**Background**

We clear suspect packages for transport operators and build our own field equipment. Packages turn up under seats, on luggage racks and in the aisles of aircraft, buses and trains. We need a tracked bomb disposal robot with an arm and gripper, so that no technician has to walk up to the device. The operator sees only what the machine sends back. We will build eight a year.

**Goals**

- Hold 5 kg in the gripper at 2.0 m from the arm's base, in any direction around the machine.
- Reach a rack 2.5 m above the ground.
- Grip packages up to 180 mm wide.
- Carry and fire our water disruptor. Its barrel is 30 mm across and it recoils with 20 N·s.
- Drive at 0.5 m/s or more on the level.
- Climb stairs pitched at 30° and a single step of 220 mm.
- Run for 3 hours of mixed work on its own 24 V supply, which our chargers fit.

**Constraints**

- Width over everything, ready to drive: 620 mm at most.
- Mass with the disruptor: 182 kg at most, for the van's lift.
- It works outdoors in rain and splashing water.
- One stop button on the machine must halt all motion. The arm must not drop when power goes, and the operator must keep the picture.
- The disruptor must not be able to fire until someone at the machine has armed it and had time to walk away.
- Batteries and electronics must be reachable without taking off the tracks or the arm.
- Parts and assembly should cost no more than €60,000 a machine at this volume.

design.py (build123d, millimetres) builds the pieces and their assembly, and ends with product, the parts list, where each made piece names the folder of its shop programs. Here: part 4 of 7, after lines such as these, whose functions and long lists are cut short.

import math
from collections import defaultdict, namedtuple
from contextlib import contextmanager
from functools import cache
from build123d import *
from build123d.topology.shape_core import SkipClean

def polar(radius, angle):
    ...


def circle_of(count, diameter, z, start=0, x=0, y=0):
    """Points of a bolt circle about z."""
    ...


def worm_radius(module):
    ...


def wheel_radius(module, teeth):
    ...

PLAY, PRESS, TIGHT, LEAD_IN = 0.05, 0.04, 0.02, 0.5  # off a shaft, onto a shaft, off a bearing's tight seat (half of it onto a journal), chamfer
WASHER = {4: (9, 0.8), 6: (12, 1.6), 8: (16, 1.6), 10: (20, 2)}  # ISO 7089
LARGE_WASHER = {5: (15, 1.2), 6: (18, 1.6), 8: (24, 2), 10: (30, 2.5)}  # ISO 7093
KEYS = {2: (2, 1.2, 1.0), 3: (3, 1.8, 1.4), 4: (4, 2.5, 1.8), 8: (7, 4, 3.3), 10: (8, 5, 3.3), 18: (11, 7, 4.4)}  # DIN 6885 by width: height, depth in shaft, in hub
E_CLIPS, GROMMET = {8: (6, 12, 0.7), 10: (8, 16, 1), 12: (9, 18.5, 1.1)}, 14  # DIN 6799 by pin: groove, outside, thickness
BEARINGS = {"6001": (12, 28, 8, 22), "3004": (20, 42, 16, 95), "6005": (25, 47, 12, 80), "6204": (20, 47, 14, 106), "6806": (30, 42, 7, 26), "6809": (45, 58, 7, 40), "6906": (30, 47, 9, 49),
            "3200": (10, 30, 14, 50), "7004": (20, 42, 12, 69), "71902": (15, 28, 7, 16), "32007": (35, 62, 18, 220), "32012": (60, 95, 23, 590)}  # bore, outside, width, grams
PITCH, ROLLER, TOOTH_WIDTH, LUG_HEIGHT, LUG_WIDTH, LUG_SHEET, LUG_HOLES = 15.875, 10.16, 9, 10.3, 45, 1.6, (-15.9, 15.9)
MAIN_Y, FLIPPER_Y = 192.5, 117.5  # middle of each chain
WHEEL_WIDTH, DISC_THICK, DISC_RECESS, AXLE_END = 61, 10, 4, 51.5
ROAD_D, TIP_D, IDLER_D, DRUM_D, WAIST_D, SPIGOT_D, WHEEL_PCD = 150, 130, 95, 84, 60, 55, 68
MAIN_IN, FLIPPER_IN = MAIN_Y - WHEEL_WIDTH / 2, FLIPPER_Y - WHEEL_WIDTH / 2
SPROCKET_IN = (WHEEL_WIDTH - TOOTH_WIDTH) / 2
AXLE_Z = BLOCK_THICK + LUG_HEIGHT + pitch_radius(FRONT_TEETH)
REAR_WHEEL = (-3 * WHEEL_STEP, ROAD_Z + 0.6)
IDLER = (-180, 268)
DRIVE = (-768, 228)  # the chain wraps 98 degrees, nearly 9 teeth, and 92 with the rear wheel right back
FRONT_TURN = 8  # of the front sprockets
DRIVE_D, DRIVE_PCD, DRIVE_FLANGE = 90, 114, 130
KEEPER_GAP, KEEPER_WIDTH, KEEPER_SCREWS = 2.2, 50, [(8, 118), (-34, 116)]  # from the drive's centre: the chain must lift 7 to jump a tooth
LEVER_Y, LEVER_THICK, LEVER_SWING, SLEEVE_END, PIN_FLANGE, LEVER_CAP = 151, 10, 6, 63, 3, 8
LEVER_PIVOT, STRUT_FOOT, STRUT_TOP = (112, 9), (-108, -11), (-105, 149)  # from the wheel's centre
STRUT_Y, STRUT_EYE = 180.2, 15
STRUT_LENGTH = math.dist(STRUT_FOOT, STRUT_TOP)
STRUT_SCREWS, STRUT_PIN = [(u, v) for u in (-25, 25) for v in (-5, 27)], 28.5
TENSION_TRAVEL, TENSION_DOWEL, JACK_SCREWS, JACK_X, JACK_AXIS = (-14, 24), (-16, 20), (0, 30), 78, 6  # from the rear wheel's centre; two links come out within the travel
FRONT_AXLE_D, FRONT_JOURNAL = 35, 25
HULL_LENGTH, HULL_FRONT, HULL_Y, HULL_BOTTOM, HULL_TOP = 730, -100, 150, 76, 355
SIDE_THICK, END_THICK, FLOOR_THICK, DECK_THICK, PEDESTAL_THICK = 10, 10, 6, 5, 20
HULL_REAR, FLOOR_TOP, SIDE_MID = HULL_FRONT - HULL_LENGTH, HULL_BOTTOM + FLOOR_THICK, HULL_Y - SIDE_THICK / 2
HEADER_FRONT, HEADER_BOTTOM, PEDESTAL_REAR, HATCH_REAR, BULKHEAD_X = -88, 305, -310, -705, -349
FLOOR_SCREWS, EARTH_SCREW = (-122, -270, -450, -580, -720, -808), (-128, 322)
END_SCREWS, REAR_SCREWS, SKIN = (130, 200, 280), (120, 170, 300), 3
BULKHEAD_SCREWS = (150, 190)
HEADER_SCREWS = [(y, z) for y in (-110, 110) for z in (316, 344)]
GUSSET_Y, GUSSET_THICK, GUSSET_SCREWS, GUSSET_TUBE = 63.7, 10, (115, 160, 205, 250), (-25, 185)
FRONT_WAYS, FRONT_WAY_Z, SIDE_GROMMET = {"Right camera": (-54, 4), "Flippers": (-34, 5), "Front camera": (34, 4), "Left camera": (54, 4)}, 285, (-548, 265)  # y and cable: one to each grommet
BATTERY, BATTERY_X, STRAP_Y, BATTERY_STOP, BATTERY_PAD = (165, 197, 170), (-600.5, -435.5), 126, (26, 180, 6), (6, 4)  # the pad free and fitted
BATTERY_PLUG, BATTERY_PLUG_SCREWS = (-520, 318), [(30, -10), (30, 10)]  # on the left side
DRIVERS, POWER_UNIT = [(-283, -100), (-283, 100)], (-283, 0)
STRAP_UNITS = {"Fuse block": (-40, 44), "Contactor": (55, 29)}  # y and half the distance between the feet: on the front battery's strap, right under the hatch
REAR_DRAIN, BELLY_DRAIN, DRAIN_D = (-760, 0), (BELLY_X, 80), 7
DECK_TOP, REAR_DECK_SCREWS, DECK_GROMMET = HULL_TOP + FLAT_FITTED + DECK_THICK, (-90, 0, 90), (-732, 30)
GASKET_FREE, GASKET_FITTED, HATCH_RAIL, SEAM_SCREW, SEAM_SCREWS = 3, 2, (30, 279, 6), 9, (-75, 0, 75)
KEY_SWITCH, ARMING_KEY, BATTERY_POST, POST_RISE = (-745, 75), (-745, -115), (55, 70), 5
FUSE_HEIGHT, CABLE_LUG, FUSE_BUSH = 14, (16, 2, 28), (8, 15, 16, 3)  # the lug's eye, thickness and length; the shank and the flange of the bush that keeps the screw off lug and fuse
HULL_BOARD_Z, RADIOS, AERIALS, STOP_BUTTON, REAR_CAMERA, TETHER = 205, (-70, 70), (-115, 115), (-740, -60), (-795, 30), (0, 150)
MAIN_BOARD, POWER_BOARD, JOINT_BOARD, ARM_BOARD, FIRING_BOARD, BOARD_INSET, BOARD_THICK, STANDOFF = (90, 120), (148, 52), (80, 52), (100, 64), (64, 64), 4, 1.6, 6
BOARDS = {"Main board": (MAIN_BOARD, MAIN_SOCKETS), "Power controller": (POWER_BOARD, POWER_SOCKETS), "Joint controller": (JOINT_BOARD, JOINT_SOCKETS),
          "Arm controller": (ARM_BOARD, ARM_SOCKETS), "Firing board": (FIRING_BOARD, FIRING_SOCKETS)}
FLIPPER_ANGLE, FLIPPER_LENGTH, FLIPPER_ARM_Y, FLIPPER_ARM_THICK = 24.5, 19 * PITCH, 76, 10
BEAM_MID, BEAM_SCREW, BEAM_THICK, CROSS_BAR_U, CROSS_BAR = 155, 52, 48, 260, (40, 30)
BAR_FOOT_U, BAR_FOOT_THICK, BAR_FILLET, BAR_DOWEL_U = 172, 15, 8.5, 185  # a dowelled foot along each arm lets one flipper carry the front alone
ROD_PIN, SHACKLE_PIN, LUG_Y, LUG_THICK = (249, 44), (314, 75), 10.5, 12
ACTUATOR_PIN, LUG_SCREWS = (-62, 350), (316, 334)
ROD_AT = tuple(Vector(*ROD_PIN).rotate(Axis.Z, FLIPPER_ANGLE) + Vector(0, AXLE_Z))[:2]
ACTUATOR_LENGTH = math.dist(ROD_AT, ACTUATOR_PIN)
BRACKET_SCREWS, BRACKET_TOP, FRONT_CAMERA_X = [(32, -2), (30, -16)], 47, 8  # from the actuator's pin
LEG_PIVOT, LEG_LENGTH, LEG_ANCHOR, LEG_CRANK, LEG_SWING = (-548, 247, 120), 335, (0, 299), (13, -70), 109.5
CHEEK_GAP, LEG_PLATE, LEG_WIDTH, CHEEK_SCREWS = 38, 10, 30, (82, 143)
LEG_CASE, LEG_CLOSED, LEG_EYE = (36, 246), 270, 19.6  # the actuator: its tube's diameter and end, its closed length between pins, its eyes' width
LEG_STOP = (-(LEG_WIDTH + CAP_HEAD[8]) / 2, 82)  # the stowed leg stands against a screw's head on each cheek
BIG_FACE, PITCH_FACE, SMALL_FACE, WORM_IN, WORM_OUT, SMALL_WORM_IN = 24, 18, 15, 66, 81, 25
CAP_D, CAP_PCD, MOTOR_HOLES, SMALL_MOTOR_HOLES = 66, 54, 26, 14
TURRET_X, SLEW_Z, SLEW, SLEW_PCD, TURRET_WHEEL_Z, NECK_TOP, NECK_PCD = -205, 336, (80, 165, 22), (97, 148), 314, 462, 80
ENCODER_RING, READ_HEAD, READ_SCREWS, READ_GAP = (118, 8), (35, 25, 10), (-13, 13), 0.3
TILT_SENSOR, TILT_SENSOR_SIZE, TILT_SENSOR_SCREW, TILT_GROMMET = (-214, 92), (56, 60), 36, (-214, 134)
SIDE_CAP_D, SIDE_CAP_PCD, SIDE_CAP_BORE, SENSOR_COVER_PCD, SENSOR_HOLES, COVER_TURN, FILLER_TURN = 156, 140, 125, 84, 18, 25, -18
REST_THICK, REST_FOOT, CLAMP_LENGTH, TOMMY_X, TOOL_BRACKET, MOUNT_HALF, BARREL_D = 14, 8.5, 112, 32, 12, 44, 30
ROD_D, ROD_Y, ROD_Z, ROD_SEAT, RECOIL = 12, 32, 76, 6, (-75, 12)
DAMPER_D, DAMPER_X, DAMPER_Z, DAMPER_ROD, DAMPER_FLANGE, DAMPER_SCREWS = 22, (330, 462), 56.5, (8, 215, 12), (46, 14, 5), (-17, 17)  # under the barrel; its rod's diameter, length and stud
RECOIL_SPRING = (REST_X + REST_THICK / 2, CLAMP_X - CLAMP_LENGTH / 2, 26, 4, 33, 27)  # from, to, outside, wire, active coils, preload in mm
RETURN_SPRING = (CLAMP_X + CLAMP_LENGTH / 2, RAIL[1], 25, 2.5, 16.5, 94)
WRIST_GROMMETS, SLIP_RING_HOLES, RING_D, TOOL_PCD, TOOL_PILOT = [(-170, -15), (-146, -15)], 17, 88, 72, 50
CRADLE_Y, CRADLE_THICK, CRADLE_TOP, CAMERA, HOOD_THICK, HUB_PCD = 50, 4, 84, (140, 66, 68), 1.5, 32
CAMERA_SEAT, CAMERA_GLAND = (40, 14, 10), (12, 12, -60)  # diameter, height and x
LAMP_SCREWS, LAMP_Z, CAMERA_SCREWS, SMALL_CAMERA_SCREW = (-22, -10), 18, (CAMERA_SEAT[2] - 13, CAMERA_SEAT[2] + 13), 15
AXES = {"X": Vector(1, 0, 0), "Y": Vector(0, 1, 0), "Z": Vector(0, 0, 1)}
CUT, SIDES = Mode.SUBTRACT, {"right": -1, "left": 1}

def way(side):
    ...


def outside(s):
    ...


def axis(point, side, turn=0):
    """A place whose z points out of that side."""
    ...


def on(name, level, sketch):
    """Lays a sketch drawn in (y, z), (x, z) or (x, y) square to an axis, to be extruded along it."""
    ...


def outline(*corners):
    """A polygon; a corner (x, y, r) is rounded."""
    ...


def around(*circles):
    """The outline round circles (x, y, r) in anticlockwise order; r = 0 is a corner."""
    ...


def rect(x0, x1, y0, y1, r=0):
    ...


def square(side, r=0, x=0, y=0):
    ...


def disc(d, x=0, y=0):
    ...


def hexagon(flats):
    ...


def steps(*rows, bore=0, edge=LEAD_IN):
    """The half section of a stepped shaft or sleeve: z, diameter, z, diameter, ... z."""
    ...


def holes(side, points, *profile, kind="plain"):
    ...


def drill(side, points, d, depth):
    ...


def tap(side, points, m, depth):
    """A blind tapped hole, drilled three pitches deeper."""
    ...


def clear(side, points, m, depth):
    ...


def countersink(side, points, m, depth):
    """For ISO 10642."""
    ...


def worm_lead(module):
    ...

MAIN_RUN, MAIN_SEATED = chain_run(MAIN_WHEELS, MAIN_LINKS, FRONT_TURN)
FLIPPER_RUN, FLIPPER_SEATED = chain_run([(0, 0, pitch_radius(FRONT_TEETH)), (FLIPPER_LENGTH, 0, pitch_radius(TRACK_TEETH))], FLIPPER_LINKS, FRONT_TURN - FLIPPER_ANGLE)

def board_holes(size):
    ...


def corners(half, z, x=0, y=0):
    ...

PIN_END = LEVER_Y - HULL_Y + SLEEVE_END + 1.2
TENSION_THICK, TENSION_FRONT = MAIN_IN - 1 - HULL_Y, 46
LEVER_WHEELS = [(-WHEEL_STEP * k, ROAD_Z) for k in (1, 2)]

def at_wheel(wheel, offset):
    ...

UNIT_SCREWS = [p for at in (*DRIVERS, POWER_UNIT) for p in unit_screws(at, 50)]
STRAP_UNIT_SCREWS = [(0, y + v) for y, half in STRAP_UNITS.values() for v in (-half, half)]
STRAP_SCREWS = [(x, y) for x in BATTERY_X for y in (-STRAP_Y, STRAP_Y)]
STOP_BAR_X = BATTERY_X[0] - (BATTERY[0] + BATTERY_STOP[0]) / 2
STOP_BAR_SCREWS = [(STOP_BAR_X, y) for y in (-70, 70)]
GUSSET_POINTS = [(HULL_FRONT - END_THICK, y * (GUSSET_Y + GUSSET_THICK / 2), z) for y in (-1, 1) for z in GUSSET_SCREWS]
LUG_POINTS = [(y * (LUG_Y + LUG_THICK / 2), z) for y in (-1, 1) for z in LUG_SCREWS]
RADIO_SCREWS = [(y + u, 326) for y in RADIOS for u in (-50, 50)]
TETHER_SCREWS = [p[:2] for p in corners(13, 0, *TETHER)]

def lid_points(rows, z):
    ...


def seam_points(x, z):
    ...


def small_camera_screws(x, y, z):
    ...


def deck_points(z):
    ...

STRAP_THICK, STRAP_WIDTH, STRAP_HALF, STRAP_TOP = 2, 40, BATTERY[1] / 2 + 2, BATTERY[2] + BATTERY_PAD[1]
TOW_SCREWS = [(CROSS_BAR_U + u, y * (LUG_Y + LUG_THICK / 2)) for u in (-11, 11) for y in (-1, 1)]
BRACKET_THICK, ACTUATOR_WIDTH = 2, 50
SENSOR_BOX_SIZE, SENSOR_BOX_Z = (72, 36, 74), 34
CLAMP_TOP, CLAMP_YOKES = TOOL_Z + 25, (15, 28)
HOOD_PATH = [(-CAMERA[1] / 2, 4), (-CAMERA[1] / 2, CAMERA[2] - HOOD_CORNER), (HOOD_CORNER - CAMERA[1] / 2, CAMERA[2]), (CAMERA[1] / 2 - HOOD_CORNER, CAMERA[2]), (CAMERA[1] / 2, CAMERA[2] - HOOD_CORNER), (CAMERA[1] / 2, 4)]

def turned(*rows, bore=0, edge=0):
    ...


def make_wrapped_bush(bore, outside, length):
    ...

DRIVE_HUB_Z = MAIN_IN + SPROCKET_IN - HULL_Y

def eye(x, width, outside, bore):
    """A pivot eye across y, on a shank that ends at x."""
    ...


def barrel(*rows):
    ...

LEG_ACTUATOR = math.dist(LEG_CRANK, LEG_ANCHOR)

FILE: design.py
@cache
def make_stabiliser_rod():
    start = LEG_ACTUATOR - LEG_CLOSED + 127
    with BuildPart() as rod:
        barrel((0, start), (20, start), (20, LEG_ACTUATOR - 10), (0, LEG_ACTUATOR - 10))
        eye((LEG_ACTUATOR, LEG_ACTUATOR - 4), LEG_EYE, 22, 12)
    return rod.part


LEG_GAP = CHEEK_GAP + 2 * LEG_PLATE + 2


@cache
def make_eye_spacer(gap):
    return turned(0, 18, round((gap - LEG_EYE) / 2), bore=12.2)


@cache
def make_stabiliser_foot():
    with BuildPart() as foot:
        revolve(steps(-LEG_GAP / 2, 40, LEG_GAP / 2, edge=2))
        for side, z in (("+Z", LEG_GAP / 2), ("-Z", -LEG_GAP / 2)):
            tap(side, [(0, 0, z)], 8, 12)
    return foot.part


STRUT_STROKE = STRUT_LENGTH - math.dist(STRUT_TOP, tuple(Vector(*LEVER_PIVOT) + (Vector(*STRUT_FOOT) - Vector(*LEVER_PIVOT)).rotate(Axis.Z, -LEVER_SWING))[:2])


@cache
def make_strut():
    with BuildPart() as can:
        barrel((0, 16), (46, 16), (46, 90), (28.1, 90), (28.1, 85), (40, 85), (40, 77 - STRUT_STROKE), (0, 77 - STRUT_STROKE))
        eye((0, 8), STRUT_EYE, 24, 14)
    return can.part


@cache
def make_strut_rod():
    with BuildPart() as rod:
        barrel((0, 77), (39.9, 77), (39.9, 85), (28, 85), (28, STRUT_LENGTH - 16), (0, STRUT_LENGTH - 16))
        eye((STRUT_LENGTH, STRUT_LENGTH - 8), STRUT_EYE, 24, 14)
    return rod.part


# ======== Bought fittings and electrics
SHACKLE_Y = LUG_Y + LUG_THICK + 5


@cache
def make_shackle():
    with BuildPart() as shackle:
        path = Wire([Edge.make_line((8, 0, SHACKLE_Y), (52, 0, SHACKLE_Y)), Edge.make_three_point_arc((52, 0, SHACKLE_Y), (52 + SHACKLE_Y, 0, 0), (52, 0, -SHACKLE_Y)), Edge.make_line((52, 0, -SHACKLE_Y), (8, 0, -SHACKLE_Y))])
        add(Solid.sweep(on("X", 8, disc(9.6, 0, SHACKLE_Y)), path))
        for z in (-SHACKLE_Y - 5, SHACKLE_Y - 5):
            extrude(on("Z", z, disc(26)), 10)
        clear("+Z", [(0, 0, 40)], 10, 80)
    return shackle.part


@cache
def make_shackle_spacer():
    return turned(-LUG_Y, 18, LUG_Y, bore=10.5)


BATTERY_POSTS = [(BATTERY_POST[0], s * BATTERY_POST[1], BATTERY[2] + POST_RISE) for s in (-1, 1)]


@cache
def make_battery():
    with BuildPart() as battery:
        extrude(rect(-BATTERY[0] / 2, BATTERY[0] / 2, -BATTERY[1] / 2, BATTERY[1] / 2, 4), BATTERY[2])
        fillet(battery.faces().sort_by(Axis.Z)[-1].edges(), 3)
        for x, y, z in BATTERY_POSTS:
            extrude(on("Z", BATTERY[2], disc(16, x, y)), POST_RISE)
        tap("+Z", BATTERY_POSTS, 6, 12)
    return battery.part


@cache
def make_terminal_fuse():
    with BuildPart() as fuse:
        extrude(square(20, 2), FUSE_HEIGHT)
        drill("+Z", [(0, 0, FUSE_HEIGHT)], FUSE_BUSH[0] + 0.4, FUSE_HEIGHT)
    return fuse.part


@cache
def make_cable_lug():
    eye_d, thick, length = CABLE_LUG
    with BuildPart() as lug:
        extrude(around((0, 0, eye_d / 2), (length / 2, 0, 4)), thick)
        extrude(on("X", length / 2, disc(8.5, 0, 4.25)), length / 2)
        drill("+Z", [(0, 0, thick)], FUSE_BUSH[0] + 0.4, thick)
    return lug.part


@cache
def make_insulating_bush():
    shank, length, flange, thick = FUSE_BUSH
    return turned(-length, shank, 0, flange, thick, bore=6.2)


PLUG_HALF, PLUG_THICK = 52, 21


@cache
def make_battery_socket():
    with BuildPart() as socket:
        extrude(rect(0, PLUG_HALF, -23.5, 23.5, 2), PLUG_THICK)
        clear("+Z", [(*p, PLUG_THICK) for p in BATTERY_PLUG_SCREWS], 5, PLUG_THICK)
    return socket.part


@cache
def make_battery_plug():
    with BuildPart() as plug:
        extrude(rect(-PLUG_HALF, 0, -23.5, 23.5, 2), PLUG_THICK)
    return plug.part


@cache
def make_gasket_sleeve():
    return turned(0, 8, GASKET_FITTED, bore=5.2)


@cache
def make_key_switch():
    with BuildPart() as switch:
        revolve(steps(-13, 22, 0, 29.5, 11, 20, 18))
        extrude(on("Y", -1, rect(-11, 11, 18, 38, 5)), 2)
    return switch.part


def footed_box(half, length, width, height):
    """An electronic unit on a base plate with two holes."""
    with BuildPart() as box:
        extrude(rect(-half - 6, half + 6, -width / 2, width / 2, 3), 3)
        extrude(rect(-length / 2, length / 2, -width / 2, width / 2, 3), height)
        clear("+Z", circle_of(2, 2 * half, 3), 4, 3)
    return box.part


@cache
def make_track_driver():
    return footed_box(50, 88, 66, 36)


@cache
def make_power_unit():
    return footed_box(50, 88, 110, 50)


@cache
def make_contactor():
    return footed_box(STRAP_UNITS["Contactor"][1], 44, STRAP_WIDTH, 58)


@cache
def make_fuse_block():
    return footed_box(STRAP_UNITS["Fuse block"][1], 76, STRAP_WIDTH, 45)


@cache
def make_radio():
    return footed_box(50, 88, 34, 22)


@cache
def make_aerial():
    return turned(-14, 16, 0, 24, 10, 14, 50, 7, 230, edge=1)


@cache
def make_aerial_nut():
    with BuildPart() as nut:
        extrude(hexagon(20) - disc(16), 5)
    return nut.part


@cache
def make_stop_button():
    with BuildPart() as button:
        revolve(steps(-13, 22, 0, 29.5, 11, 18, 20))
        revolve(on("Y", 0, outline((0, 20), (20, 20, 1.5), (20, 39, 9.5), (0, 39))))
    return button.part


@cache
def make_stop_contacts():
    with BuildPart() as contacts:
        revolve(steps(-13, 29, -DECK_THICK, bore=22))
        extrude(on("Z", -47, rect(-10, 10, -19, 19)), 28)
        extrude(on("Z", -19, square(29.5, 2)), 6)
    return contacts.part


@cache
def make_tether_socket():
    with BuildPart() as socket:
        revolve(steps(-22, 23.8, 0, 26, 18))
        extrude(square(35, 4), 3)
        clear("+Z", corners(13, 3), 4, 3)
    return socket.part


@cache
def make_small_camera():
    with BuildPart() as camera:
        extrude(on("X", -24, rect(-20, 20, 0, 50, 5)), 66)
        chamfer(camera.faces().sort_by(Axis.X)[-1].edges(), 3)
        holes("+X", [(42, 0, 28)], (24, 0), (14, 4))
        tap("-Z", small_camera_screws(0, 0, 0), 4, 9.5)
    return camera.part


SMALL_LAMP, CAMERA_PLUG = (-35.5, 22), (-46, 0, 25)


@cache
def make_small_camera_plug():
    with BuildPart() as plug:
        add(turned(0, 14, 10, 11, 16, 7, -24 - CAMERA_PLUG[0], edge=LEAD_IN).moved(axis((-24, *CAMERA_PLUG[1:]), "-X")))
    return plug.part


@cache
def make_small_camera_lamp():
    with BuildPart() as lamp:
        add(turned(-24, 30, 22, 31, 28, edge=1).moved(axis((0, *SMALL_LAMP), "+X")))
        extrude(on("X", -14, rect(-26, -20, 16, 28)), 30)
        holes("+X", [(28, *SMALL_LAMP)], (26, 0), (8, 7))
    return lamp.part


@cache
def make_side_camera():
    return turned(0, 19 - PLAY, 38, edge=LEAD_IN)


@cache
def make_main_camera():
    length, width, height = CAMERA
    shape = lambda grow: outline((-width / 2 - grow, 0, 3), (width / 2 + grow, 0, 3), *[(y + math.copysign(grow, y), z + grow * (z == height), 3) for y, z in HOOD_PATH[4:0:-1]])
    with BuildPart() as camera:
        extrude(on("X", -length / 2, shape(0)), length)
        extrude(on("X", -length / 2, shape(2.5)), 20)
        extrude(on("Z", -CAMERA_GLAND[1], disc(CAMERA_GLAND[0], CAMERA_GLAND[2])), CAMERA_GLAND[1])
        holes("+X", [(length / 2, 0, height / 2)], (50, 0), (48, 3), (36, 3), (30, 9))
        tap("-Z", [(x, 0, 0) for x in CAMERA_SCREWS], 5, 8)
        for side, y in (("+Y", width / 2), ("-Y", -width / 2)):
            tap(side, [(x, y, LAMP_Z) for x in LAMP_SCREWS], 4, 8)
    return camera.part


@cache
def make_head_lamp():
    with BuildPart() as lamp:
        add(turned(0, 32, 48, 34, 56, edge=1).moved(axis((-2, 0, 18), "+X")))
        extrude(rect(LAMP_SCREWS[0] - 6, 30, -6, 6, 3), 3)
        holes("+X", [(54, 0, 18)], (29, 0), (8, 8))
        clear("+Z", [(x, 0, 3) for x in LAMP_SCREWS], 4, 3)
    return lamp.part


@cache
def make_angle_sensor():
    with BuildPart() as sensor:
        extrude(rect(-25, 25, -13, 13, 7), 6)
        countersink("+Z", circle_of(2, 2 * SENSOR_HOLES, 6), 4, 6)
    return sensor.part


@cache
def make_encoder_ring():
    return turned(0, *ENCODER_RING, bore=100 + PLAY, edge=LEAD_IN)


@cache
def make_encoder_head():
    length, width, height = READ_HEAD
    with BuildPart() as head:
        extrude(rect(-length / 2, length / 2, -width / 2, width / 2, 2), height)
        countersink("+Z", [(u, 0, height) for u in READ_SCREWS], 3, height)
    return head.part


@cache
def make_tilt_sensor():
    d, length = TILT_SENSOR_SIZE
    with BuildPart() as sensor:
        add(turned(-length / 2, d, length / 2, edge=2).moved(axis((0, 0, SENSOR_BOX_Z), "+Y")))
        extrude(rect(-TILT_SENSOR_SCREW - 6, TILT_SENSOR_SCREW + 6, -10, 10, 3), 3)
        extrude(rect(-12, 12, -10, 10), SENSOR_BOX_Z)
        clear("+Z", circle_of(2, 2 * TILT_SENSOR_SCREW, 3), 4, 3)
    return sensor.part


@cache
def make_slip_ring():
    with BuildPart() as stator:
        revolve(steps(-22, 22, -2.4, 44, 0, 22 - PLAY, 6))
        clear("+Z", circle_of(2, 2 * SLIP_RING_HOLES, 0), 3, 2.4)
    return stator.part


@cache
def make_slip_ring_rotor():
    return turned(6, 14 - 2 * PLAY, 22)


ROD_ENDS = RECOIL_SPRING[0] - ROD_SEAT, RETURN_SPRING[1] + ROD_SEAT
ROD_LENGTH = ROD_ENDS[1] - ROD_ENDS[0]


@cache
def make_guide_rod():
    with BuildPart() as rod:
        revolve(steps(0, ROD_D - TIGHT, ROD_LENGTH))
        tap("+Z", [(0, 0, ROD_LENGTH)], 6, 16)
        tap("-Z", [(0, 0, 0)], 6, 16)
    return rod.part


@cache
def make_rod_bush():
    return make_wrapped_bush(ROD_D + 0.04, 14, CLAMP_YOKES[0])


@cache
def make_buffer(spring, travel):
    """Lies inside a spring, and ends the travel before its coils close."""
    return turned(0, 16, spring[1] - spring[0] - abs(travel), bore=11.5)


@cache
def make_recoil_damper():
    (rear, front), (width, height, thick), face = DAMPER_X, DAMPER_FLANGE, RECOIL_SPRING[0]
    with BuildPart() as case:
        barrel((0, rear), (DAMPER_D, rear), (DAMPER_D, front), (0, front))
        extrude(on("X", face, rect(-width / 2, width / 2, -height / 2, height / 2, 3)), thick)
        drill("+X", [(front, 0, 0)], DAMPER_ROD[0] + 0.1, front - rear - 20)
        clear("+X", [(face + thick, y, 0) for y in DAMPER_SCREWS], 5, thick)
    return case.part


@cache
def make_damper_rod():
    d, length, thread = DAMPER_ROD
    return turned(-length, d, 0, 6, thread)


BREECH_X, BREECH_THREAD, NOZZLE_X, MUZZLE_X = 560, (26, RECOIL_SPRING[1] - 22), 848, 1010


@cache
def make_disruptor():
    d, collar, neck, (m, tail) = BARREL_D - 0.1, RETURN_SPRING[0], RECOIL_SPRING[1] + 1, BREECH_THREAD
    with BuildPart() as gun:  # its collar hands the recoil to the clamp
        barrel((0, tail), (m, tail), (m, neck), (d, neck), (d, collar), (37, collar), (37, collar + 8), (d, collar + 8), (d, NOZZLE_X), (0, NOZZLE_X))
    return gun.part


@cache
def make_disruptor_breech():
    face, (m, tail) = RECOIL_SPRING[1], BREECH_THREAD
    with BuildPart() as breech:  # screws up against the clamp's back, and so holds the barrel when the springs throw it forward
        barrel((0, BREECH_X), (26, BREECH_X), (26, BREECH_X + 24), (32, BREECH_X + 24), (32, face - 8), (36, face - 8), (36, face), (m, face), (m, tail - 2), (0, tail - 2))
    return breech.part


@cache
def make_disruptor_nozzle():
    grooves = [p for x in range(NOZZLE_X + 56, NOZZLE_X + 120, 13) for p in ((38, x), (32, x + 2), (32, x + 5), (38, x + 7))]
    with BuildPart() as nozzle:
        barrel((0, NOZZLE_X), (30, NOZZLE_X), (38, NOZZLE_X + 8), *grooves, (38, MUZZLE_X), (26, MUZZLE_X), (26, MUZZLE_X - 40), (0, MUZZLE_X - 40))
    return nozzle.part


@cache
def make_tommy_screw():
    with BuildPart() as screw:
        revolve(steps(0, 10, 12, 18, 52))
        extrude(on("X", -38, disc(8, 0, 45)), 76)
    return screw.part


# ======== Putting it together: each copy's place, body and step of assembly
X, Y, Z = AXES.values()
ORIGIN, FLIP = Location(), Rot(180, 0, 0)
places, bodies, body_of, benches = defaultdict(list), defaultdict(list), {}, [[]]
joins, joints, stops, loops, couples, springs, drives, cables = [], [], [], [], [], [], [], []


def numbers(vector):
    return [round(v, 4) for v in vector]


def toward(place, side):
    return (place * Pos(way(side))).position - place.position


def copy(name, body, place):
    places[name].append(place)
    label = f"{name}-{len(places[name])}"
    bodies[body].append(label)
    body_of[label] = body
    return label


def place_of(label):
    name, number = label.rsplit("-", 1)
    return places[name][int(number) - 1]


def put(labels, come, travel=80, **more):
    """A step of assembly: from a direction, from a side of the first copy, or along a list of moves."""
    come = toward(place_of(labels[0]), come) if isinstance(come, str) else come
    benches[-1].append({"put": list(labels), **({"path": [numbers(move) for move in come]} if isinstance(come, list) else {"from": numbers(come), "travel": travel}), **more})
    return labels


def fit(name, body, place, come="+Z", travel=80):
    return put([copy(name, body, place)], come, travel)[0]


def fit_all(name, body, where, come="+Z", travel=80):
    return put([copy(name, body, place) for place in where], come, travel)

def unit(parts, place, come="-Z", travel=80):
    """The parts (name, body) or (name, body, place) of one bought unit."""
    return put([copy(*part[:2], part[2] if len(part) > 2 else place) for part in parts], toward(place, come) if isinstance(come, str) else come, travel)


@contextmanager
def aside(name, come=None, travel=0):
    """A group that is built on its own; without a way in it is threaded into place."""
    benches.append([])
    yield
    steps_aside = benches.pop()
    benches[-1].append({"group": name, "steps": steps_aside})
    if come is None:
        benches[-1].append({"put": [f"@{name}"], "in_place": "threaded"})
    else:
        put([f"@{name}"], come, travel)


def join(how, first, *others):
    joins.extend([first, other, how] for other in others)


def screws(kind, m, length, body, frame, side, points, above=3):
    return fit_all(f"{kind} screw M{m}x{length}", body, [frame * axis(p, side) for p in points], travel=length + above)


def end_screw(m, length, body, place, washer=None):
    """A screw and large washer on a shaft's end."""
    fit(washer or f"Large washer M{m}", body, place, travel=12)
    screws("Button", m, length, body, place, "+Z", [(0, 0, 4 if washer else LARGE_WASHER[m][1])])


def magnet_screw(body, place):
    """The end screw of a shaft whose angle is read."""
    fit("Shaft washer", body, place, travel=12)
    fit("Magnet screw", body, place * Pos(0, 0, 4), travel=24)


def rings(size, place, shaft, housing):
    pair = copy(f"Bearing {size} inner ring", body_of[shaft], place), copy(f"Bearing {size} outer ring", body_of[housing], place)
    join("press", shaft, pair[0])
    join("press", housing, pair[1])
    return pair


def bearing(size, place, shaft, housing, come="+Z", travel=80):
    return put(rings(size, place, shaft, housing), come, travel)


def pressed(name, into, place, come="+Z", travel=30):
    join("press", into, label := fit(name, body_of[into], place, come, travel))
    return label


def key(width, seat_ends, d, shaft, out=None, turn=0):
    place = place_of(shaft) * Rot(0, 0, turn) * Pos(d / 2 - KEYS[width][1], 0, seat_ends[0])
    pressed(f"Key {width}x{seat_ends[1] - seat_ends[0]:.0f}", shaft, place, [toward(place, "+X") * (KEYS[width][1] + 1), out] if out else "+X", 12)


def pin(d, grip, body, place):
    """A headed pin, its head on place, and its E-clip."""
    shank = fit(f"Pin {d}x{grip:.0f}", body, place, travel=grip + 8)
    join("clamp", shank, fit(f"E-clip {d}", body, place * Pos(0, 0, -grip - E_CLIPS[d][2]), "+X", 2 * d))


def hinge(name, on_body, place, along, span=None, **more):
    joints.append({"name": name, "type": "hinge", "on": on_body, "moves": name, "at": numbers(place.position), "axis": numbers(along), **({"range": list(span)} if span else {}), **more})


def slide(name, on_body, place, along, span, **more):
    hinge(name, on_body, place, along, span, **more)
    joints[-1]["type"] = "slide"


def pivot(first, second, place, along):
    loops.append({"between": [first, second], "at": numbers(place.position), "axis": numbers(along)})


def drive(joint, motor, rated, peak, speed, brake=False, **more):
    """The peak is what the driver's current limit lets through. A drive without a brake holds by its self-locking worm or screw."""
    drives.append({"joint": joint, "by": [motor[0], motor[-1]], "rated": rated, "peak": peak, "speed": speed, "brake": brake, **more})


def worm(name, body, on_body, wheel, joint, outward, along, module, teeth):
    """A worm that lies outward of its wheel, turned into mesh with it."""
    at = place_of(wheel)
    spin, tooth = toward(at, "+Z"), toward(at, "+X")
    ratio = -teeth * spin.cross(outward).dot(along)
    angle = math.degrees(math.atan2(outward.cross(tooth).dot(spin), outward.dot(tooth)))
    place = Location(Plane(at.position + outward * (wheel_radius(module, teeth) + worm_radius(module)), x_dir=-outward, z_dir=along)) * Rot(0, 0, ratio * angle)
    label = copy(name, body, place)
    hinge(body, on_body, place, along)
    couples.append({"follows": body, "drive": joint, "ratio": round(ratio * spin.dot(Vector(*next(j["axis"] for j in joints if j["name"] == joint)))), "between": [label, wheel]})
    return label


def screw_in(shaft, module, travel):
    return put([shaft], "+Z", travel, lead=round(worm_lead(module), 4), at=numbers(place_of(shaft).position))[0]


def worm_motor(name, body, shaft, face, roll=0):
    """The gearmotor on a worm's rear end."""
    place, big = place_of(shaft), shaft.startswith("Worm")
    flange = axis((place * Pos(0, 0, -face)).position, "+X", roll)
    motor = unit([(name, body), *[(f"{name} adapter", body)] * name.startswith("Arm"), (f"{name} shaft", body_of[shaft], place * Pos(0, 0, -face))], flange, travel=60)
    screws("Cap", *((5, 16) if big else (3, 10)), body, flange, "-Z", corners(MOTOR_HOLES, -8) if big else corners(SMALL_MOTOR_HOLES, -4))
    return motor


def worm_bearings(body, shaft, cap_side, motor_side, turn=0):
    """A big worm's two bearings, and the shims and cap that set them."""
    at, end = place_of(shaft), WORM_IN + BEARINGS["7004"][2]
    bearing("7004", at * Pos(0, 0, WORM_IN), shaft, cap_side, travel=30)
    bearing("7004", at * Pos(0, 0, -end), shaft, motor_side, "-Z", 30)
    fit("Shim 30x42", body, at * Pos(0, 0, end), travel=12)
    place = axis((at * Pos(0, 0, WORM_OUT)).position, "+X", turn)
    fit("Worm cap", body, place, travel=20)
    screws("Cap", 5, 12, body, place, "+Z", circle_of(6, CAP_PCD, 5, 30))


boards = {}


def controller(where, name, body, place, spacer="Standoff", height=STANDOFF):
    size, sockets = BOARDS[name]
    boards[where] = body, place * Pos(0, 0, height + BOARD_THICK), sockets
    fit_all(spacer, body, [place * Pos(*p) for p in board_holes(size)], travel=12)
    fit(name, body, place * Pos(0, 0, height), travel=30)
    screws("Button", 3, height + 6, body, place, "+Z", [(*p, height + BOARD_THICK) for p in board_holes(size)], 18)


def angle_sensor(body, place):
    fit("Angle sensor", body, place, travel=12)
    screws("Sunk", 4, 12, body, place, "+Z", circle_of(2, 2 * SENSOR_HOLES, 6))


def small_camera(body, place, plate, length, kind="Button"):
    unit([("Small camera", body), ("Small camera lamp", body), ("Small camera plug", body)], place, "+Z", 20)
    screws(kind, 4, length, body, place, "-Z", small_camera_screws(0, 0, -plate))


def grommets(wall, frame, side, points, cable_d):
    join("press", wall, *fit_all(f"Sealing grommet {cable_d}", body_of[wall], [frame * axis(p, side) for p in points], travel=10))


def beside(s, x, y, z, turn=0):
    """A place on side s whose z points outward and whose x is turned up from forward."""
    return axis((x, s * y, z), outside(s), -s * turn)


def flat(s, x, y, z, thick, turn=0):
    """The place of a plate that is the same way up on both sides."""
    return axis((x, s * y + thick * (s > 0), z), "-Y", turn)


def aimed(start, end, y):
    """A place at start (x, z) whose x points at end."""
    return Pos(start[0], y, start[1]) * Rot(0, -math.degrees(math.atan2(end[1] - start[1], end[0] - start[0])), 0)


def fit_tensioner(s):
    (x, z), middle = REAR_WHEEL, sum(JACK_SCREWS) / 2
    with aside(f"tension plate {len(places['Tension plate']) + 1}", s * Y, 40):
        plate = fit("Tension plate", "hull", flat(s, x, HULL_Y, z, TENSION_THICK))
        pressed("Dowel 8x20", plate, beside(s, x + TENSION_DOWEL[0], HULL_Y + TENSION_THICK - 20, z + TENSION_DOWEL[1]))
    fit("Axle nut", "hull", flat(s, x, HULL_Y - SIDE_THICK - 10, z, 10), -s * Y, 20)
    jack = beside(s, x + JACK_X, HULL_Y, z + middle) * Pos(0, -middle)
    fit("Jack block", "hull", jack)
    screws("Sunk", 6, 20, "hull", jack, "+Z", [(0, v, TENSION_THICK) for v in JACK_SCREWS])
    screws("Hex", 6, 55, "hull", jack, "+X", [(TENSION_FRONT + 55 - JACK_X, middle, JACK_AXIS)])


def fit_hull():
    pressed("Drain valve", fit("Floor", "hull", ORIGIN), axis((*REAR_DRAIN, HULL_BOTTOM), "-Z"), travel=10)
    sides = [fit(name, "hull", Pos(0, s * SIDE_MID, 0)) for name, s in zip(("Hull side", "Left hull side"), SIDES.values())]
    screws("Button", 6, 16, "hull", ORIGIN, "-Z", lid_points(FLOOR_SCREWS, HULL_BOTTOM))
    fit("Bulkhead", "hull", ORIGIN, travel=300)
    for s, side in zip(SIDES.values(), sides):
        screws("Button", 5, 20, "hull", ORIGIN, outside(s), [(BULKHEAD_X, s * HULL_Y, z) for z in BULKHEAD_SCREWS])
        grommets(side, ORIGIN, outside(s), [(SIDE_GROMMET[0], s * HULL_Y, SIDE_GROMMET[1])], 5)
        screws("Button", 6, 8, "hull", ORIGIN, outside(s), [(EARTH_SCREW[0], s * HULL_Y, EARTH_SCREW[1])])  # takes an earthing lead
        fit_tensioner(s)
    for name, side, x, rows in (("Rear plate", "-X", HULL_REAR, REAR_SCREWS), ("Front plate", "+X", HULL_FRONT, END_SCREWS)):
        plate = fit(name, "hull", ORIGIN, side)
        screws("Button", 6, 20, "hull", ORIGIN, side, [(x, y, z) for y in (-SIDE_MID, SIDE_MID) for z in rows])
    for y, d in FRONT_WAYS.values():
        grommets(plate, ORIGIN, "+X", [(HULL_FRONT, y, FRONT_WAY_Z)], d)
    fit("Header", "hull", ORIGIN, "+X")
    screws("Button", 6, 20, "hull", ORIGIN, "+X", [(HEADER_FRONT, *p) for p in HEADER_SCREWS])
    fit_all("Actuator lug", "hull", [Pos(0, s * (LUG_Y + LUG_THICK / 2), 0) for s in SIDES.values()], "+X")
    screws("Cap", 8, 35, "hull", ORIGIN, "-X", [(HULL_FRONT - END_THICK, *p) for p in LUG_POINTS])
    gussets = [Pos(0, s * (GUSSET_Y + GUSSET_THICK / 2), 0) for s in SIDES.values()]
    fit_all("Gusset", "hull", gussets, "+X")
    screws("Cap", 6, 25, "hull", ORIGIN, "-X", GUSSET_POINTS)
    fit("Gusset tie", "hull", beside(1, GUSSET_TUBE[0], 0, GUSSET_TUBE[1]), X, 120)
    for s in SIDES.values():
        screws("Button", 8, 25, "hull", ORIGIN, outside(s), [(GUSSET_TUBE[0], s * (GUSSET_Y + GUSSET_THICK), GUSSET_TUBE[1])])
    axle = fit("Front axle", "hull", beside(1, 0, 0, AXLE_Z), travel=320)
    screws("Set", 6, 12, "hull", ORIGIN, "-Z", [(0, g.position.Y, AXLE_Z - (FRONT_AXLE_D - PLAY) / 2 - 12) for g in gussets])
    return axle


def wheel_face(name, body, place, length):
    fit(name, body, place, travel=20)
    screws("Button", 6, length, body, place, "+Z", circle_of(4, WHEEL_PCD, DISC_THICK - DISC_RECESS, 45))


def sprocket_face(name, disc_name, body, place):
    sprocket = fit(name, body, place, travel=45)
    fit("Wheel spacer", body, place * Pos(0, 0, TOOTH_WIDTH), travel=35)
    wheel_face(disc_name, body, place * Pos(0, 0, WHEEL_WIDTH - SPROCKET_IN - DISC_THICK), 40)
    return sprocket


def wheel(name, body, carrier, place, come=None):
    """A wheel on its two bearings and hollow axle, bolted to its carrier."""
    tip, sprocket = name == "Tip hub", None
    with aside(body, come or toward(place, "+Z"), 120):
        hub = fit(name, body, place)
        with aside(f"{body} axle", toward(place, "-Z"), 80):  # it takes its first bearing on the bench, by the inner ring, and goes into the hub by the outer one
            axle = fit("Wheel axle", carrier, place)
            bearing("6204", place * Pos(0, 0, 1), axle, hub, "+Z", 60)
        bearing("6204", place * Pos(0, 0, AXLE_END - 14), axle, hub, "+Z", 30)  # by both rings at once, with the hub and the axle's head on the anvil
        wheel_face("Tip disc" if tip else "Wheel disc", body, place * Pos(0, 0, WHEEL_WIDTH - DISC_THICK) * Rot(0, 0, 45 * tip), 16)
        if tip:
            sprocket = sprocket_face("Track sprocket", "Tip disc", body, place * Pos(0, 0, WHEEL_WIDTH - SPROCKET_IN) * FLIP)
    end_screw(10, {"flippers": 80, "hull": 90}.get(carrier, 65), carrier, place * Pos(0, 0, AXLE_END))
    pressed("Hub cap", hub, place * Pos(0, 0, WHEEL_WIDTH))
    hinge(body, carrier, place, Y)
    return sprocket


def track(name, body, frame, run, s):
    """A chain with its blocks bolted on, threaded round its wheels and closed with its connecting link."""
    lugs, runs = [frame * link * Pos(0, -LUG_HEIGHT, 0) for link in run[1::2]], defaultdict(list)
    for k, lug in enumerate(lugs):
        runs[tuple(numbers(toward(lug, "+Y")))].append(k)
    with aside(f"{name} {len(places[name]) + 1}"):
        belt = fit(name, body, frame)
        with aside(f"blocks of {belt}", s * Y, 80):
            shoes = fit_all("Track shoe", body, lugs, s * Y)
            for row in runs.values():
                joins.extend([block, shoes[k], "overmould"] for k, block in zip(row, fit_all("Track block", body, [lugs[k] for k in row], "-Y", 20)))
        for inward, row in runs.items():
            fit_all("Button screw M5x6", body, [lugs[k] * axis((0, LUG_SHEET, z), "+Y") for k in row for z in LUG_HOLES], [Vector(inward) * 28, s * Y * 70])
    return belt


FLIPPERS = axis((0, 0, AXLE_Z), "-Y", FLIPPER_ANGLE)
ACTUATOR = aimed(ACTUATOR_PIN, ROD_AT, 0)
FRONT_CAMERA = Pos(ACTUATOR_PIN[0] + FRONT_CAMERA_X, 0, ACTUATOR_PIN[1] + BRACKET_TOP + BRACKET_THICK)


def fit_flipper_frame():
    hinge("flippers", "hull", FLIPPERS, -Y, (-44, 9))
    arms = [beside(s, 0, FLIPPER_ARM_Y, AXLE_Z, FLIPPER_ANGLE) for s in SIDES.values()]
    for (side, s), place in zip(SIDES.items(), arms):
        with aside(f"{side} flipper arm", s * Y, 180):
            pressed("Bush 35x39x12", fit("Flipper arm", "flippers", place), place * FLIP)
            beam_at = place * Pos(BEAM_MID, 0, FLIPPER_ARM_THICK) * Rot(0, 0, 180 * (s > 0))
            with aside(f"{side} flipper beam", s * Y, 20):
                beam = fit("Flipper beam", "flippers", beam_at)
                join("glue", beam, fit("Side camera", "flippers", beam_at * Pos(0, 0, BEAM_THICK - 40), "-Z", 60))
            screws("Button", 8, 25, "flippers", place, "-Z", [(BEAM_MID - BEAM_SCREW, 0, 0)])
    bar, lugs = FLIPPERS * Pos(CROSS_BAR_U, 0, 0), [FLIPPERS * Pos(0, 0, s * (LUG_Y + LUG_THICK / 2)) for s in SIDES.values()]
    cross_bar = fit("Cross bar", "flippers", bar, "+X", 170)
    for place in arms:
        pressed("Dowel 8x20", cross_bar, place * Pos(BAR_DOWEL_U, 0, FLIPPER_ARM_THICK - 20), "-Z")
        screws("Button", 8, 40, "flippers", place, "-Z", [(BEAM_MID + BEAM_SCREW, 0, -BAR_FOOT_THICK)])
    for side, z in (("+Z", 1), ("-Z", -1)):
        screws("Sunk", 8, 25, "flippers", bar, side, [(u, 0, z * (FLIPPER_ARM_Y + FLIPPER_ARM_THICK)) for u in (-10, 10)])
    fit_all("Tow lug", "flippers", lugs, "+Y")
    screws("Button", 8, 40, "flippers", FLIPPERS, "-Y", [(u, -CROSS_BAR[1] / 2, z) for u, z in TOW_SCREWS])
    shackle = FLIPPERS * Pos(*SHACKLE_PIN) * Rot(0, 0, -52)
    fit("Shackle spacer", "flippers", shackle, "+X", 40)
    fit("Shackle", "flippers", shackle, "+X", 60)
    screws("Button", 10, 80, "flippers", shackle, "+Z", [(0, 0, SHACKLE_Y + 5)])
    fit("Lock nut M10", "flippers", shackle * FLIP * Pos(0, 0, SHACKLE_Y + 5), travel=18)

    parts = unit([("Flipper actuator", "flipper actuator"), ("Flipper actuator head", "flipper actuator"), ("Flipper actuator rod", "flipper rod")], ACTUATOR, "+Z", 120)
    grip, rod_end = 2 * (LUG_Y + LUG_THICK), ACTUATOR * Pos(ACTUATOR_LENGTH, 0, 0)
    for body, place in (("hull", ACTUATOR), ("flippers", rod_end)):
        pin(12, grip, body, place * axis((0, -grip / 2, 0), "-Y", 90))
    hinge("flipper actuator", "hull", ACTUATOR, Y, (-7, 28))
    slide("flipper rod", "flipper actuator", ACTUATOR, toward(ACTUATOR, "+X"), (-35, 139))
    pivot("flipper rod", "flippers", rod_end, Y)
    drive("flippers", parts, 360, 500, 5)  # 2.5 kN on the shortest lever, 143 mm


def fit_front_camera():
    bracket = Pos(ACTUATOR_PIN[0], 0, ACTUATOR_PIN[1])
    with aside("front camera", Z, 100):
        fit("Camera bracket", "flipper actuator", bracket)
        small_camera("flipper actuator", FRONT_CAMERA, BRACKET_THICK, 10)
    for s in SIDES.values():
        screws("Button", 5, 10, "flipper actuator", bracket, outside(s), [(x, s * (ACTUATOR_WIDTH / 2 + BRACKET_THICK), z) for x, z in BRACKET_SCREWS])


def fit_suspension(side, s, number, centre):
    lever, strut, rod = (f"{side} {part} {number}" for part in ("lever", "strut", "strut rod"))
    pivot_at, foot, top = (at_wheel(centre, p) for p in (LEVER_PIVOT, STRUT_FOOT, STRUT_TOP))
    sleeve_at, pin_at = beside(s, pivot_at[0], LEVER_Y, pivot_at[1]), beside(s, pivot_at[0], HULL_Y, pivot_at[1])
    fit("Lever pin", "hull", pin_at, travel=20)
    end_screw(10, 20, "hull", pin_at * FLIP * Pos(0, 0, SIDE_THICK))
    with aside(lever, s * Y, 120):
        arm, sleeve = fit("Wheel lever", lever, flat(s, centre[0], LEVER_Y, centre[1], LEVER_THICK)), fit("Lever sleeve", lever, sleeve_at, travel=30)
        join("weld", arm, sleeve)  # a 3 mm TIG fillet all round
        for place in (sleeve_at * Pos(0, 0, PIN_FLANGE) * FLIP, sleeve_at * Pos(0, 0, SLEEVE_END)):
            pressed("Bush 16x18x12", sleeve, place)
    fit("Lever cap", "hull", pin_at * Pos(0, 0, PIN_END), travel=20)
    screws("Sunk", 8, 20, "hull", pin_at, "+Z", [(0, 0, PIN_END + LEVER_CAP)])
    fit("Strut plate", "hull", flat(s, top[0], HULL_Y, top[1], LEVER_THICK), s * Y)
    screws("Button", 6, 20, "hull", ORIGIN, outside(s), [(top[0] + u, s * (HULL_Y + LEVER_THICK), top[1] + v) for u, v in STRUT_SCREWS])
    pins = [("hull", beside(s, top[0], HULL_Y + LEVER_THICK, top[1])), (lever, beside(s, foot[0], LEVER_Y + LEVER_THICK, foot[1]))]
    for body, place in pins:
        fit("Strut pin", body, place)
    strut_at = aimed(top, foot, s * STRUT_Y)
    pair = unit([("Strut", strut), ("Strut rod", rod)], strut_at, s * Y)
    for body, place in pins:
        end_screw(8, 40, body, place * Pos(0, 0, STRUT_PIN))
    wheel("Road wheel", f"{side} road wheel {number}", lever, beside(s, centre[0], MAIN_IN, centre[1], 20))
    hinge(lever, "hull", sleeve_at, Y, (0, LEVER_SWING), holds_by="load")
    hinge(strut, "hull", strut_at, Y, (-1, 1))
    slide(rod, strut, strut_at, -toward(strut_at, "+X"), (0, STRUT_STROKE), holds_by=list(pair))
    pivot(rod, lever, pins[1][1], Y)


def fit_track(side, s, front_axle):
    name, front = f"{side} track", f"{side} front wheel"
    motor_at = beside(s, DRIVE[0], HULL_Y, DRIVE[1])
    hub_at = beside(s, DRIVE[0], HULL_Y + DRIVE_HUB_Z, DRIVE[1], MAIN_SEATED[2])
    motor = unit([("Track motor", "hull"), ("Track motor shaft", name, hub_at * Pos(0, 0, -DRIVE_HUB_Z))], motor_at, "+Z", 160)
    screws("Cap", 8, 20, "hull", motor_at, "+Z", circle_of(4, DRIVE_PCD, 10, 45))
    fit("Drive hub", name, hub_at)
    end_screw(10, 20, name, hub_at * Pos(0, 0, 18))
    driver = fit("Drive sprocket", name, hub_at)
    screws("Cap", 6, 20, name, hub_at, "+Z", circle_of(6, WHEEL_PCD, TOOTH_WIDTH, 45))
    hinge(name, "hull", hub_at, Y)
    drive(name, motor, 51, 150, 400, brake=True)  # 2 km/h; 630 N a track, 1.85 kN at the peak

    idler_at = beside(s, IDLER[0], MAIN_IN, IDLER[1])
    axle = fit("Idler axle", "hull", idler_at)
    end_screw(8, 16, "hull", idler_at * FLIP * Pos(0, 0, MAIN_IN - HULL_Y + SIDE_THICK))
    with aside(f"{side} idler", s * Y, 90):
        idler = fit("Idler", f"{side} idler", idler_at)
        bearing("6001", idler_at * Pos(0, 0, 2), axle, idler, "-Z", 20)
        bearing("6001", idler_at * Pos(0, 0, 52), axle, idler, "+Z", 20)
    end_screw(6, 12, "hull", idler_at * Pos(0, 0, 60))
    hinge(f"{side} idler", "hull", idler_at, Y)

    wheel("Road wheel", f"{side} rear wheel", "hull", beside(s, REAR_WHEEL[0], MAIN_IN, REAR_WHEEL[1]), [s * Y * 2, -X * 140, s * Y * 100])  # the sprocket's teeth run between its discs
    for number, centre in enumerate(LEVER_WHEELS[::-1], 1):
        fit_suspension(side, s, number, centre)

    tip_x, tip_z = polar(FLIPPER_LENGTH, FLIPPER_ANGLE)
    tip_at = beside(s, tip_x, FLIPPER_IN, AXLE_Z + tip_z, FLIPPER_SEATED[1] + FLIPPER_ANGLE)
    tip = wheel("Tip hub", f"{side} tip wheel", "flippers", tip_at)
    fit("Washer M10", "flippers", tip_at * FLIP * Pos(0, 0, FLIPPER_IN - FLIPPER_ARM_Y), travel=16)
    fit("Lock nut M10", "flippers", tip_at * FLIP * Pos(0, 0, FLIPPER_IN - FLIPPER_ARM_Y + 2), travel=14)
    front_at, length = beside(s, 0, FLIPPER_IN, AXLE_Z, FRONT_TURN), MAIN_IN - FLIPPER_IN + WHEEL_WIDTH
    with aside(front, s * Y, 160):
        hub = fit("Front hub", front, front_at)
        bearing("6005", front_at * Pos(0, 0, 1), front_axle, hub, "-Z", 20)
        bearing("6005", front_at * Pos(0, 0, length - 20), front_axle, hub, "+Z", 30)
        root = sprocket_face("Front sprocket", "Wheel disc", front, front_at * Pos(0, 0, WHEEL_WIDTH - SPROCKET_IN) * FLIP)  # like sprockets: both belts run at one speed
        main = sprocket_face("Front sprocket", "Wheel disc", front, front_at * Pos(0, 0, length - WHEEL_WIDTH + SPROCKET_IN))
    end_screw(10, 20, "hull", front_at * Pos(0, 0, length - 8))
    pressed("Hub cap", hub, front_at * Pos(0, 0, length))
    hinge(front, "hull", front_at, Y)

    belt = track("Flipper chain", "flippers", Pos(0, s * FLIPPER_Y, 0) * FLIPPERS, FLIPPER_RUN, s)
    couples.append({"follows": f"{side} tip wheel", "drive": front, "between": [tip, root], "belt": belt})
    belt = track("Main chain", "hull", axis((0, s * MAIN_Y, 0), "-Y"), MAIN_RUN, s)
    couples.insert(0, {"follows": front, "drive": name, "between": [main, driver], "belt": belt})
    fit("Track keeper", "hull", flat(s, DRIVE[0], HULL_Y, DRIVE[1], KEEPER_WIDTH), s * Y)
    screws("Button", 6, 60, "hull", ORIGIN, outside(s), [(DRIVE[0] + u, s * (HULL_Y + KEEPER_WIDTH), DRIVE[1] + v) for u, v in KEEPER_SCREWS])


def leg_frame(s):
    return Location(Plane((LEG_PIVOT[0], s * LEG_PIVOT[1], LEG_PIVOT[2]), x_dir=s * Y, z_dir=s * X))


def fit_stabiliser(side, s):
    frame, leg, case, rod = leg_frame(s), f"{side} stabiliser", f"{side} stabiliser actuator", f"{side} stabiliser rod"
    cheek, bar = CHEEK_GAP / 2 + LEG_PLATE, LEG_GAP / 2 + LEG_PLATE
    actuator = frame * Location(Plane((*LEG_CRANK, 0), x_dir=Vector(*LEG_ANCHOR) - Vector(*LEG_CRANK), z_dir=(Vector(*LEG_ANCHOR) - Vector(*LEG_CRANK)).cross(Z)))
    with aside(leg, s * Y, 140):
        parts = unit([("Stabiliser actuator", case), ("Stabiliser rod", rod)], actuator)
        for name, body, at in (("Short eye spacer", "hull", LEG_CRANK), ("Long eye spacer", leg, LEG_ANCHOR)):
            fit_all(name, body, [frame * Pos(*at) * turn * Pos(0, 0, LEG_EYE / 2 + 0.1) for turn in (ORIGIN, FLIP)], s * Y, 30)
        for z, come in ((CHEEK_GAP / 2, "+Z"), (-cheek, "-Z")):
            fit("Stabiliser cheek", "hull", frame * Pos(0, 0, z), come, 20)
        pin(12, 2 * cheek, "hull", frame * Pos(*LEG_CRANK, cheek))
        fit("Stabiliser foot", leg, frame * Pos(0, LEG_LENGTH, 0), "+Y")
        for face in (frame, frame * Rot(0, 180, 0)):
            stop = fit("Cap screw M8x10", "hull", face * Pos(LEG_STOP[0] * (1 if face is frame else -1), LEG_STOP[1], cheek), travel=14)
            with aside(f"{leg} bar {len(places['Stabiliser bar']) % 2 + 1}", toward(face, "+Z"), 20):
                plate = fit("Stabiliser bar", leg, face * Pos(0, 0, LEG_GAP / 2))
                pressed("Bush 12x14x9", plate, face * Pos(0, 0, LEG_GAP / 2) * FLIP)
            fit("Shoulder screw", "hull", face * Pos(0, 0, cheek), travel=30)
            screws("Button", 8, 20, leg, face, "+Z", [(0, LEG_LENGTH, bar)])
        pin(12, 2 * bar, leg, frame * Pos(*LEG_ANCHOR, bar))
    screws("Button", 6, 20, "hull", frame, "-X", [(HULL_Y - SIDE_THICK - LEG_PIVOT[1], v, u * (CHEEK_GAP + LEG_PLATE) / 2) for u in (-1, 1) for v in CHEEK_SCREWS])
    hinge(leg, "hull", frame, -s * X, (0, LEG_SWING))
    stops.append({"joint": leg, "at": 0, "between": [plate, stop]})
    hinge(case, "hull", actuator, -s * X, (0, 99))
    slide(rod, case, actuator, toward(actuator, "+X"), (round(LEG_CLOSED - LEG_ACTUATOR, 1), 0))
    pivot(rod, leg, frame * Pos(*LEG_ANCHOR), -s * X)
    drive(leg, parts, 150, 190, 3)  # on a lever of 69 with the foot down, where it gives 470 N; 23 N m where it starts from stowed


BATTERIES = [Pos(x, 0, FLOOR_TOP) * Rot(0, 0, turn) for x, turn in zip(BATTERY_X, (0, 180))]  # their posts face each other


def fit_electrics():
    for name, where in (("Track driver", DRIVERS), ("Power unit", [POWER_UNIT])):
        fit_all(name, "hull", [Pos(*at, FLOOR_TOP) for at in where], travel=300)
    screws("Button", 4, 8, "hull", ORIGIN, "+Z", [(*p, FLOOR_TOP + 3) for p in UNIT_SCREWS])
    controller("hull", "Power controller", "hull", axis((BULKHEAD_X + 4, 0, HULL_BOARD_Z), "+X"))
    fit_all("Radio", "hull", [axis((HULL_REAR + END_THICK, y, RADIO_SCREWS[0][1]), "+X") for y in RADIOS], Z)
    screws("Button", 4, 10, "hull", ORIGIN, "+X", [(HULL_REAR + END_THICK + 3, *p) for p in RADIO_SCREWS])
    fit("Tether socket", "hull", axis((HULL_REAR, *TETHER), "-X"))
    screws("Button", 4, 10, "hull", ORIGIN, "-X", [(HULL_REAR - 3, *p) for p in TETHER_SCREWS])
    plug_at = axis((BATTERY_PLUG[0], HULL_Y - SIDE_THICK, BATTERY_PLUG[1]), "-Y")
    unit([("Battery socket", "hull"), ("Battery plug", "hull")], plug_at, "+Z", 30)
    screws("Button", 5, 30, "hull", plug_at, "+Z", [(*p, PLUG_THICK) for p in BATTERY_PLUG_SCREWS])
    fit("Battery stop", "hull", Pos(STOP_BAR_X, 0, FLOOR_TOP), [Z * 20, X * 60, Z * 280])
    screws("Button", 6, 12, "hull", ORIGIN, "+Z", [(*p, FLOOR_TOP + BATTERY_STOP[2]) for p in STOP_BAR_SCREWS])
    for number, (x, place) in enumerate(zip(BATTERY_X, BATTERIES), 1):
        fit("Battery", "hull", place, travel=300)
        strap_at = Pos(x, 0, FLOOR_TOP)
        with aside(f"battery strap {number}", Z, 300):
            strap = fit("Battery strap", "hull", strap_at)
            if x == BATTERY_X[1]:
                for name, (y, half) in STRAP_UNITS.items():
                    fit(name, "hull", strap_at * Pos(0, y, STRAP_TOP + STRAP_THICK) * Rot(0, 0, 90), travel=20)
                screws("Button", 4, 12, "hull", strap_at, "-Z", [(*p, STRAP_TOP) for p in STRAP_UNIT_SCREWS])
                fit_all("Lock nut M4", "hull", [strap_at * Pos(*p, STRAP_TOP + STRAP_THICK + 3) for p in STRAP_UNIT_SCREWS], travel=10)
            join("glue", strap, fit("Battery pad", "hull", strap_at, "-Z", 200))
    screws("Button", 6, 8, "hull", ORIGIN, "+Z", [(*p, FLOOR_TOP + STRAP_THICK) for p in STRAP_SCREWS])
    *posts, plus = [place * Pos(*p) for place in BATTERIES for p in BATTERY_POSTS]
    for name, rise in (("Terminal fuse", FUSE_HEIGHT), ("Cable lug", CABLE_LUG[1]), ("Insulating bush", FUSE_BUSH[3]), ("Washer M6", WASHER[6][1])):
        fit(name, "hull", plus, travel=20)
        plus *= Pos(0, 0, rise)
    screws("Button", 6, 30, "hull", plus, "+Z", [(0, 0, 0)])
    for place in posts:
        fit("Washer M6", "hull", place, travel=10)
        screws("Button", 6, 12, "hull", place, "+Z", [(0, 0, WASHER[6][1])])
    with aside("rear deck", Z, 80):
        deck = fit("Rear deck", "hull", ORIGIN)
        small_camera("hull", Pos(*REAR_CAMERA, DECK_TOP) * Rot(0, 0, 180), DECK_THICK, 12)
        grommets(deck, ORIGIN, "+Z", [(*DECK_GROMMET, DECK_TOP)], 4)
        for head, contacts, at in (("Stop button", "Stop contacts", STOP_BUTTON), ("Key switch", "Key switch contacts", KEY_SWITCH), ("Arming key", "Arming key contacts", ARMING_KEY)):
            fit(head, "hull", Pos(*at, DECK_TOP))
            fit(contacts, "hull", Pos(*at, DECK_TOP), "-Z")
        fit_all("Aerial", "hull", [Pos(REAR_CAMERA[0], y, DECK_TOP) for y in AERIALS])
        fit_all("Aerial nut", "hull", [Pos(REAR_CAMERA[0], y, DECK_TOP - DECK_THICK - 5) for y in AERIALS], "-Z")
        fit("Deck gasket", "hull", ORIGIN, "-Z")
        fit("Hatch rail", "hull", Pos(HATCH_REAR, 0, HULL_TOP), "-Z")
        screws("Button", 5, 12, "hull", ORIGIN, "+Z", seam_points(HATCH_REAR - SEAM_SCREW, DECK_TOP))
    screws("Button", 5, 16, "hull", ORIGIN, "+Z", deck_points(DECK_TOP))


TURRET = Pos(TURRET_X, 0, 0)
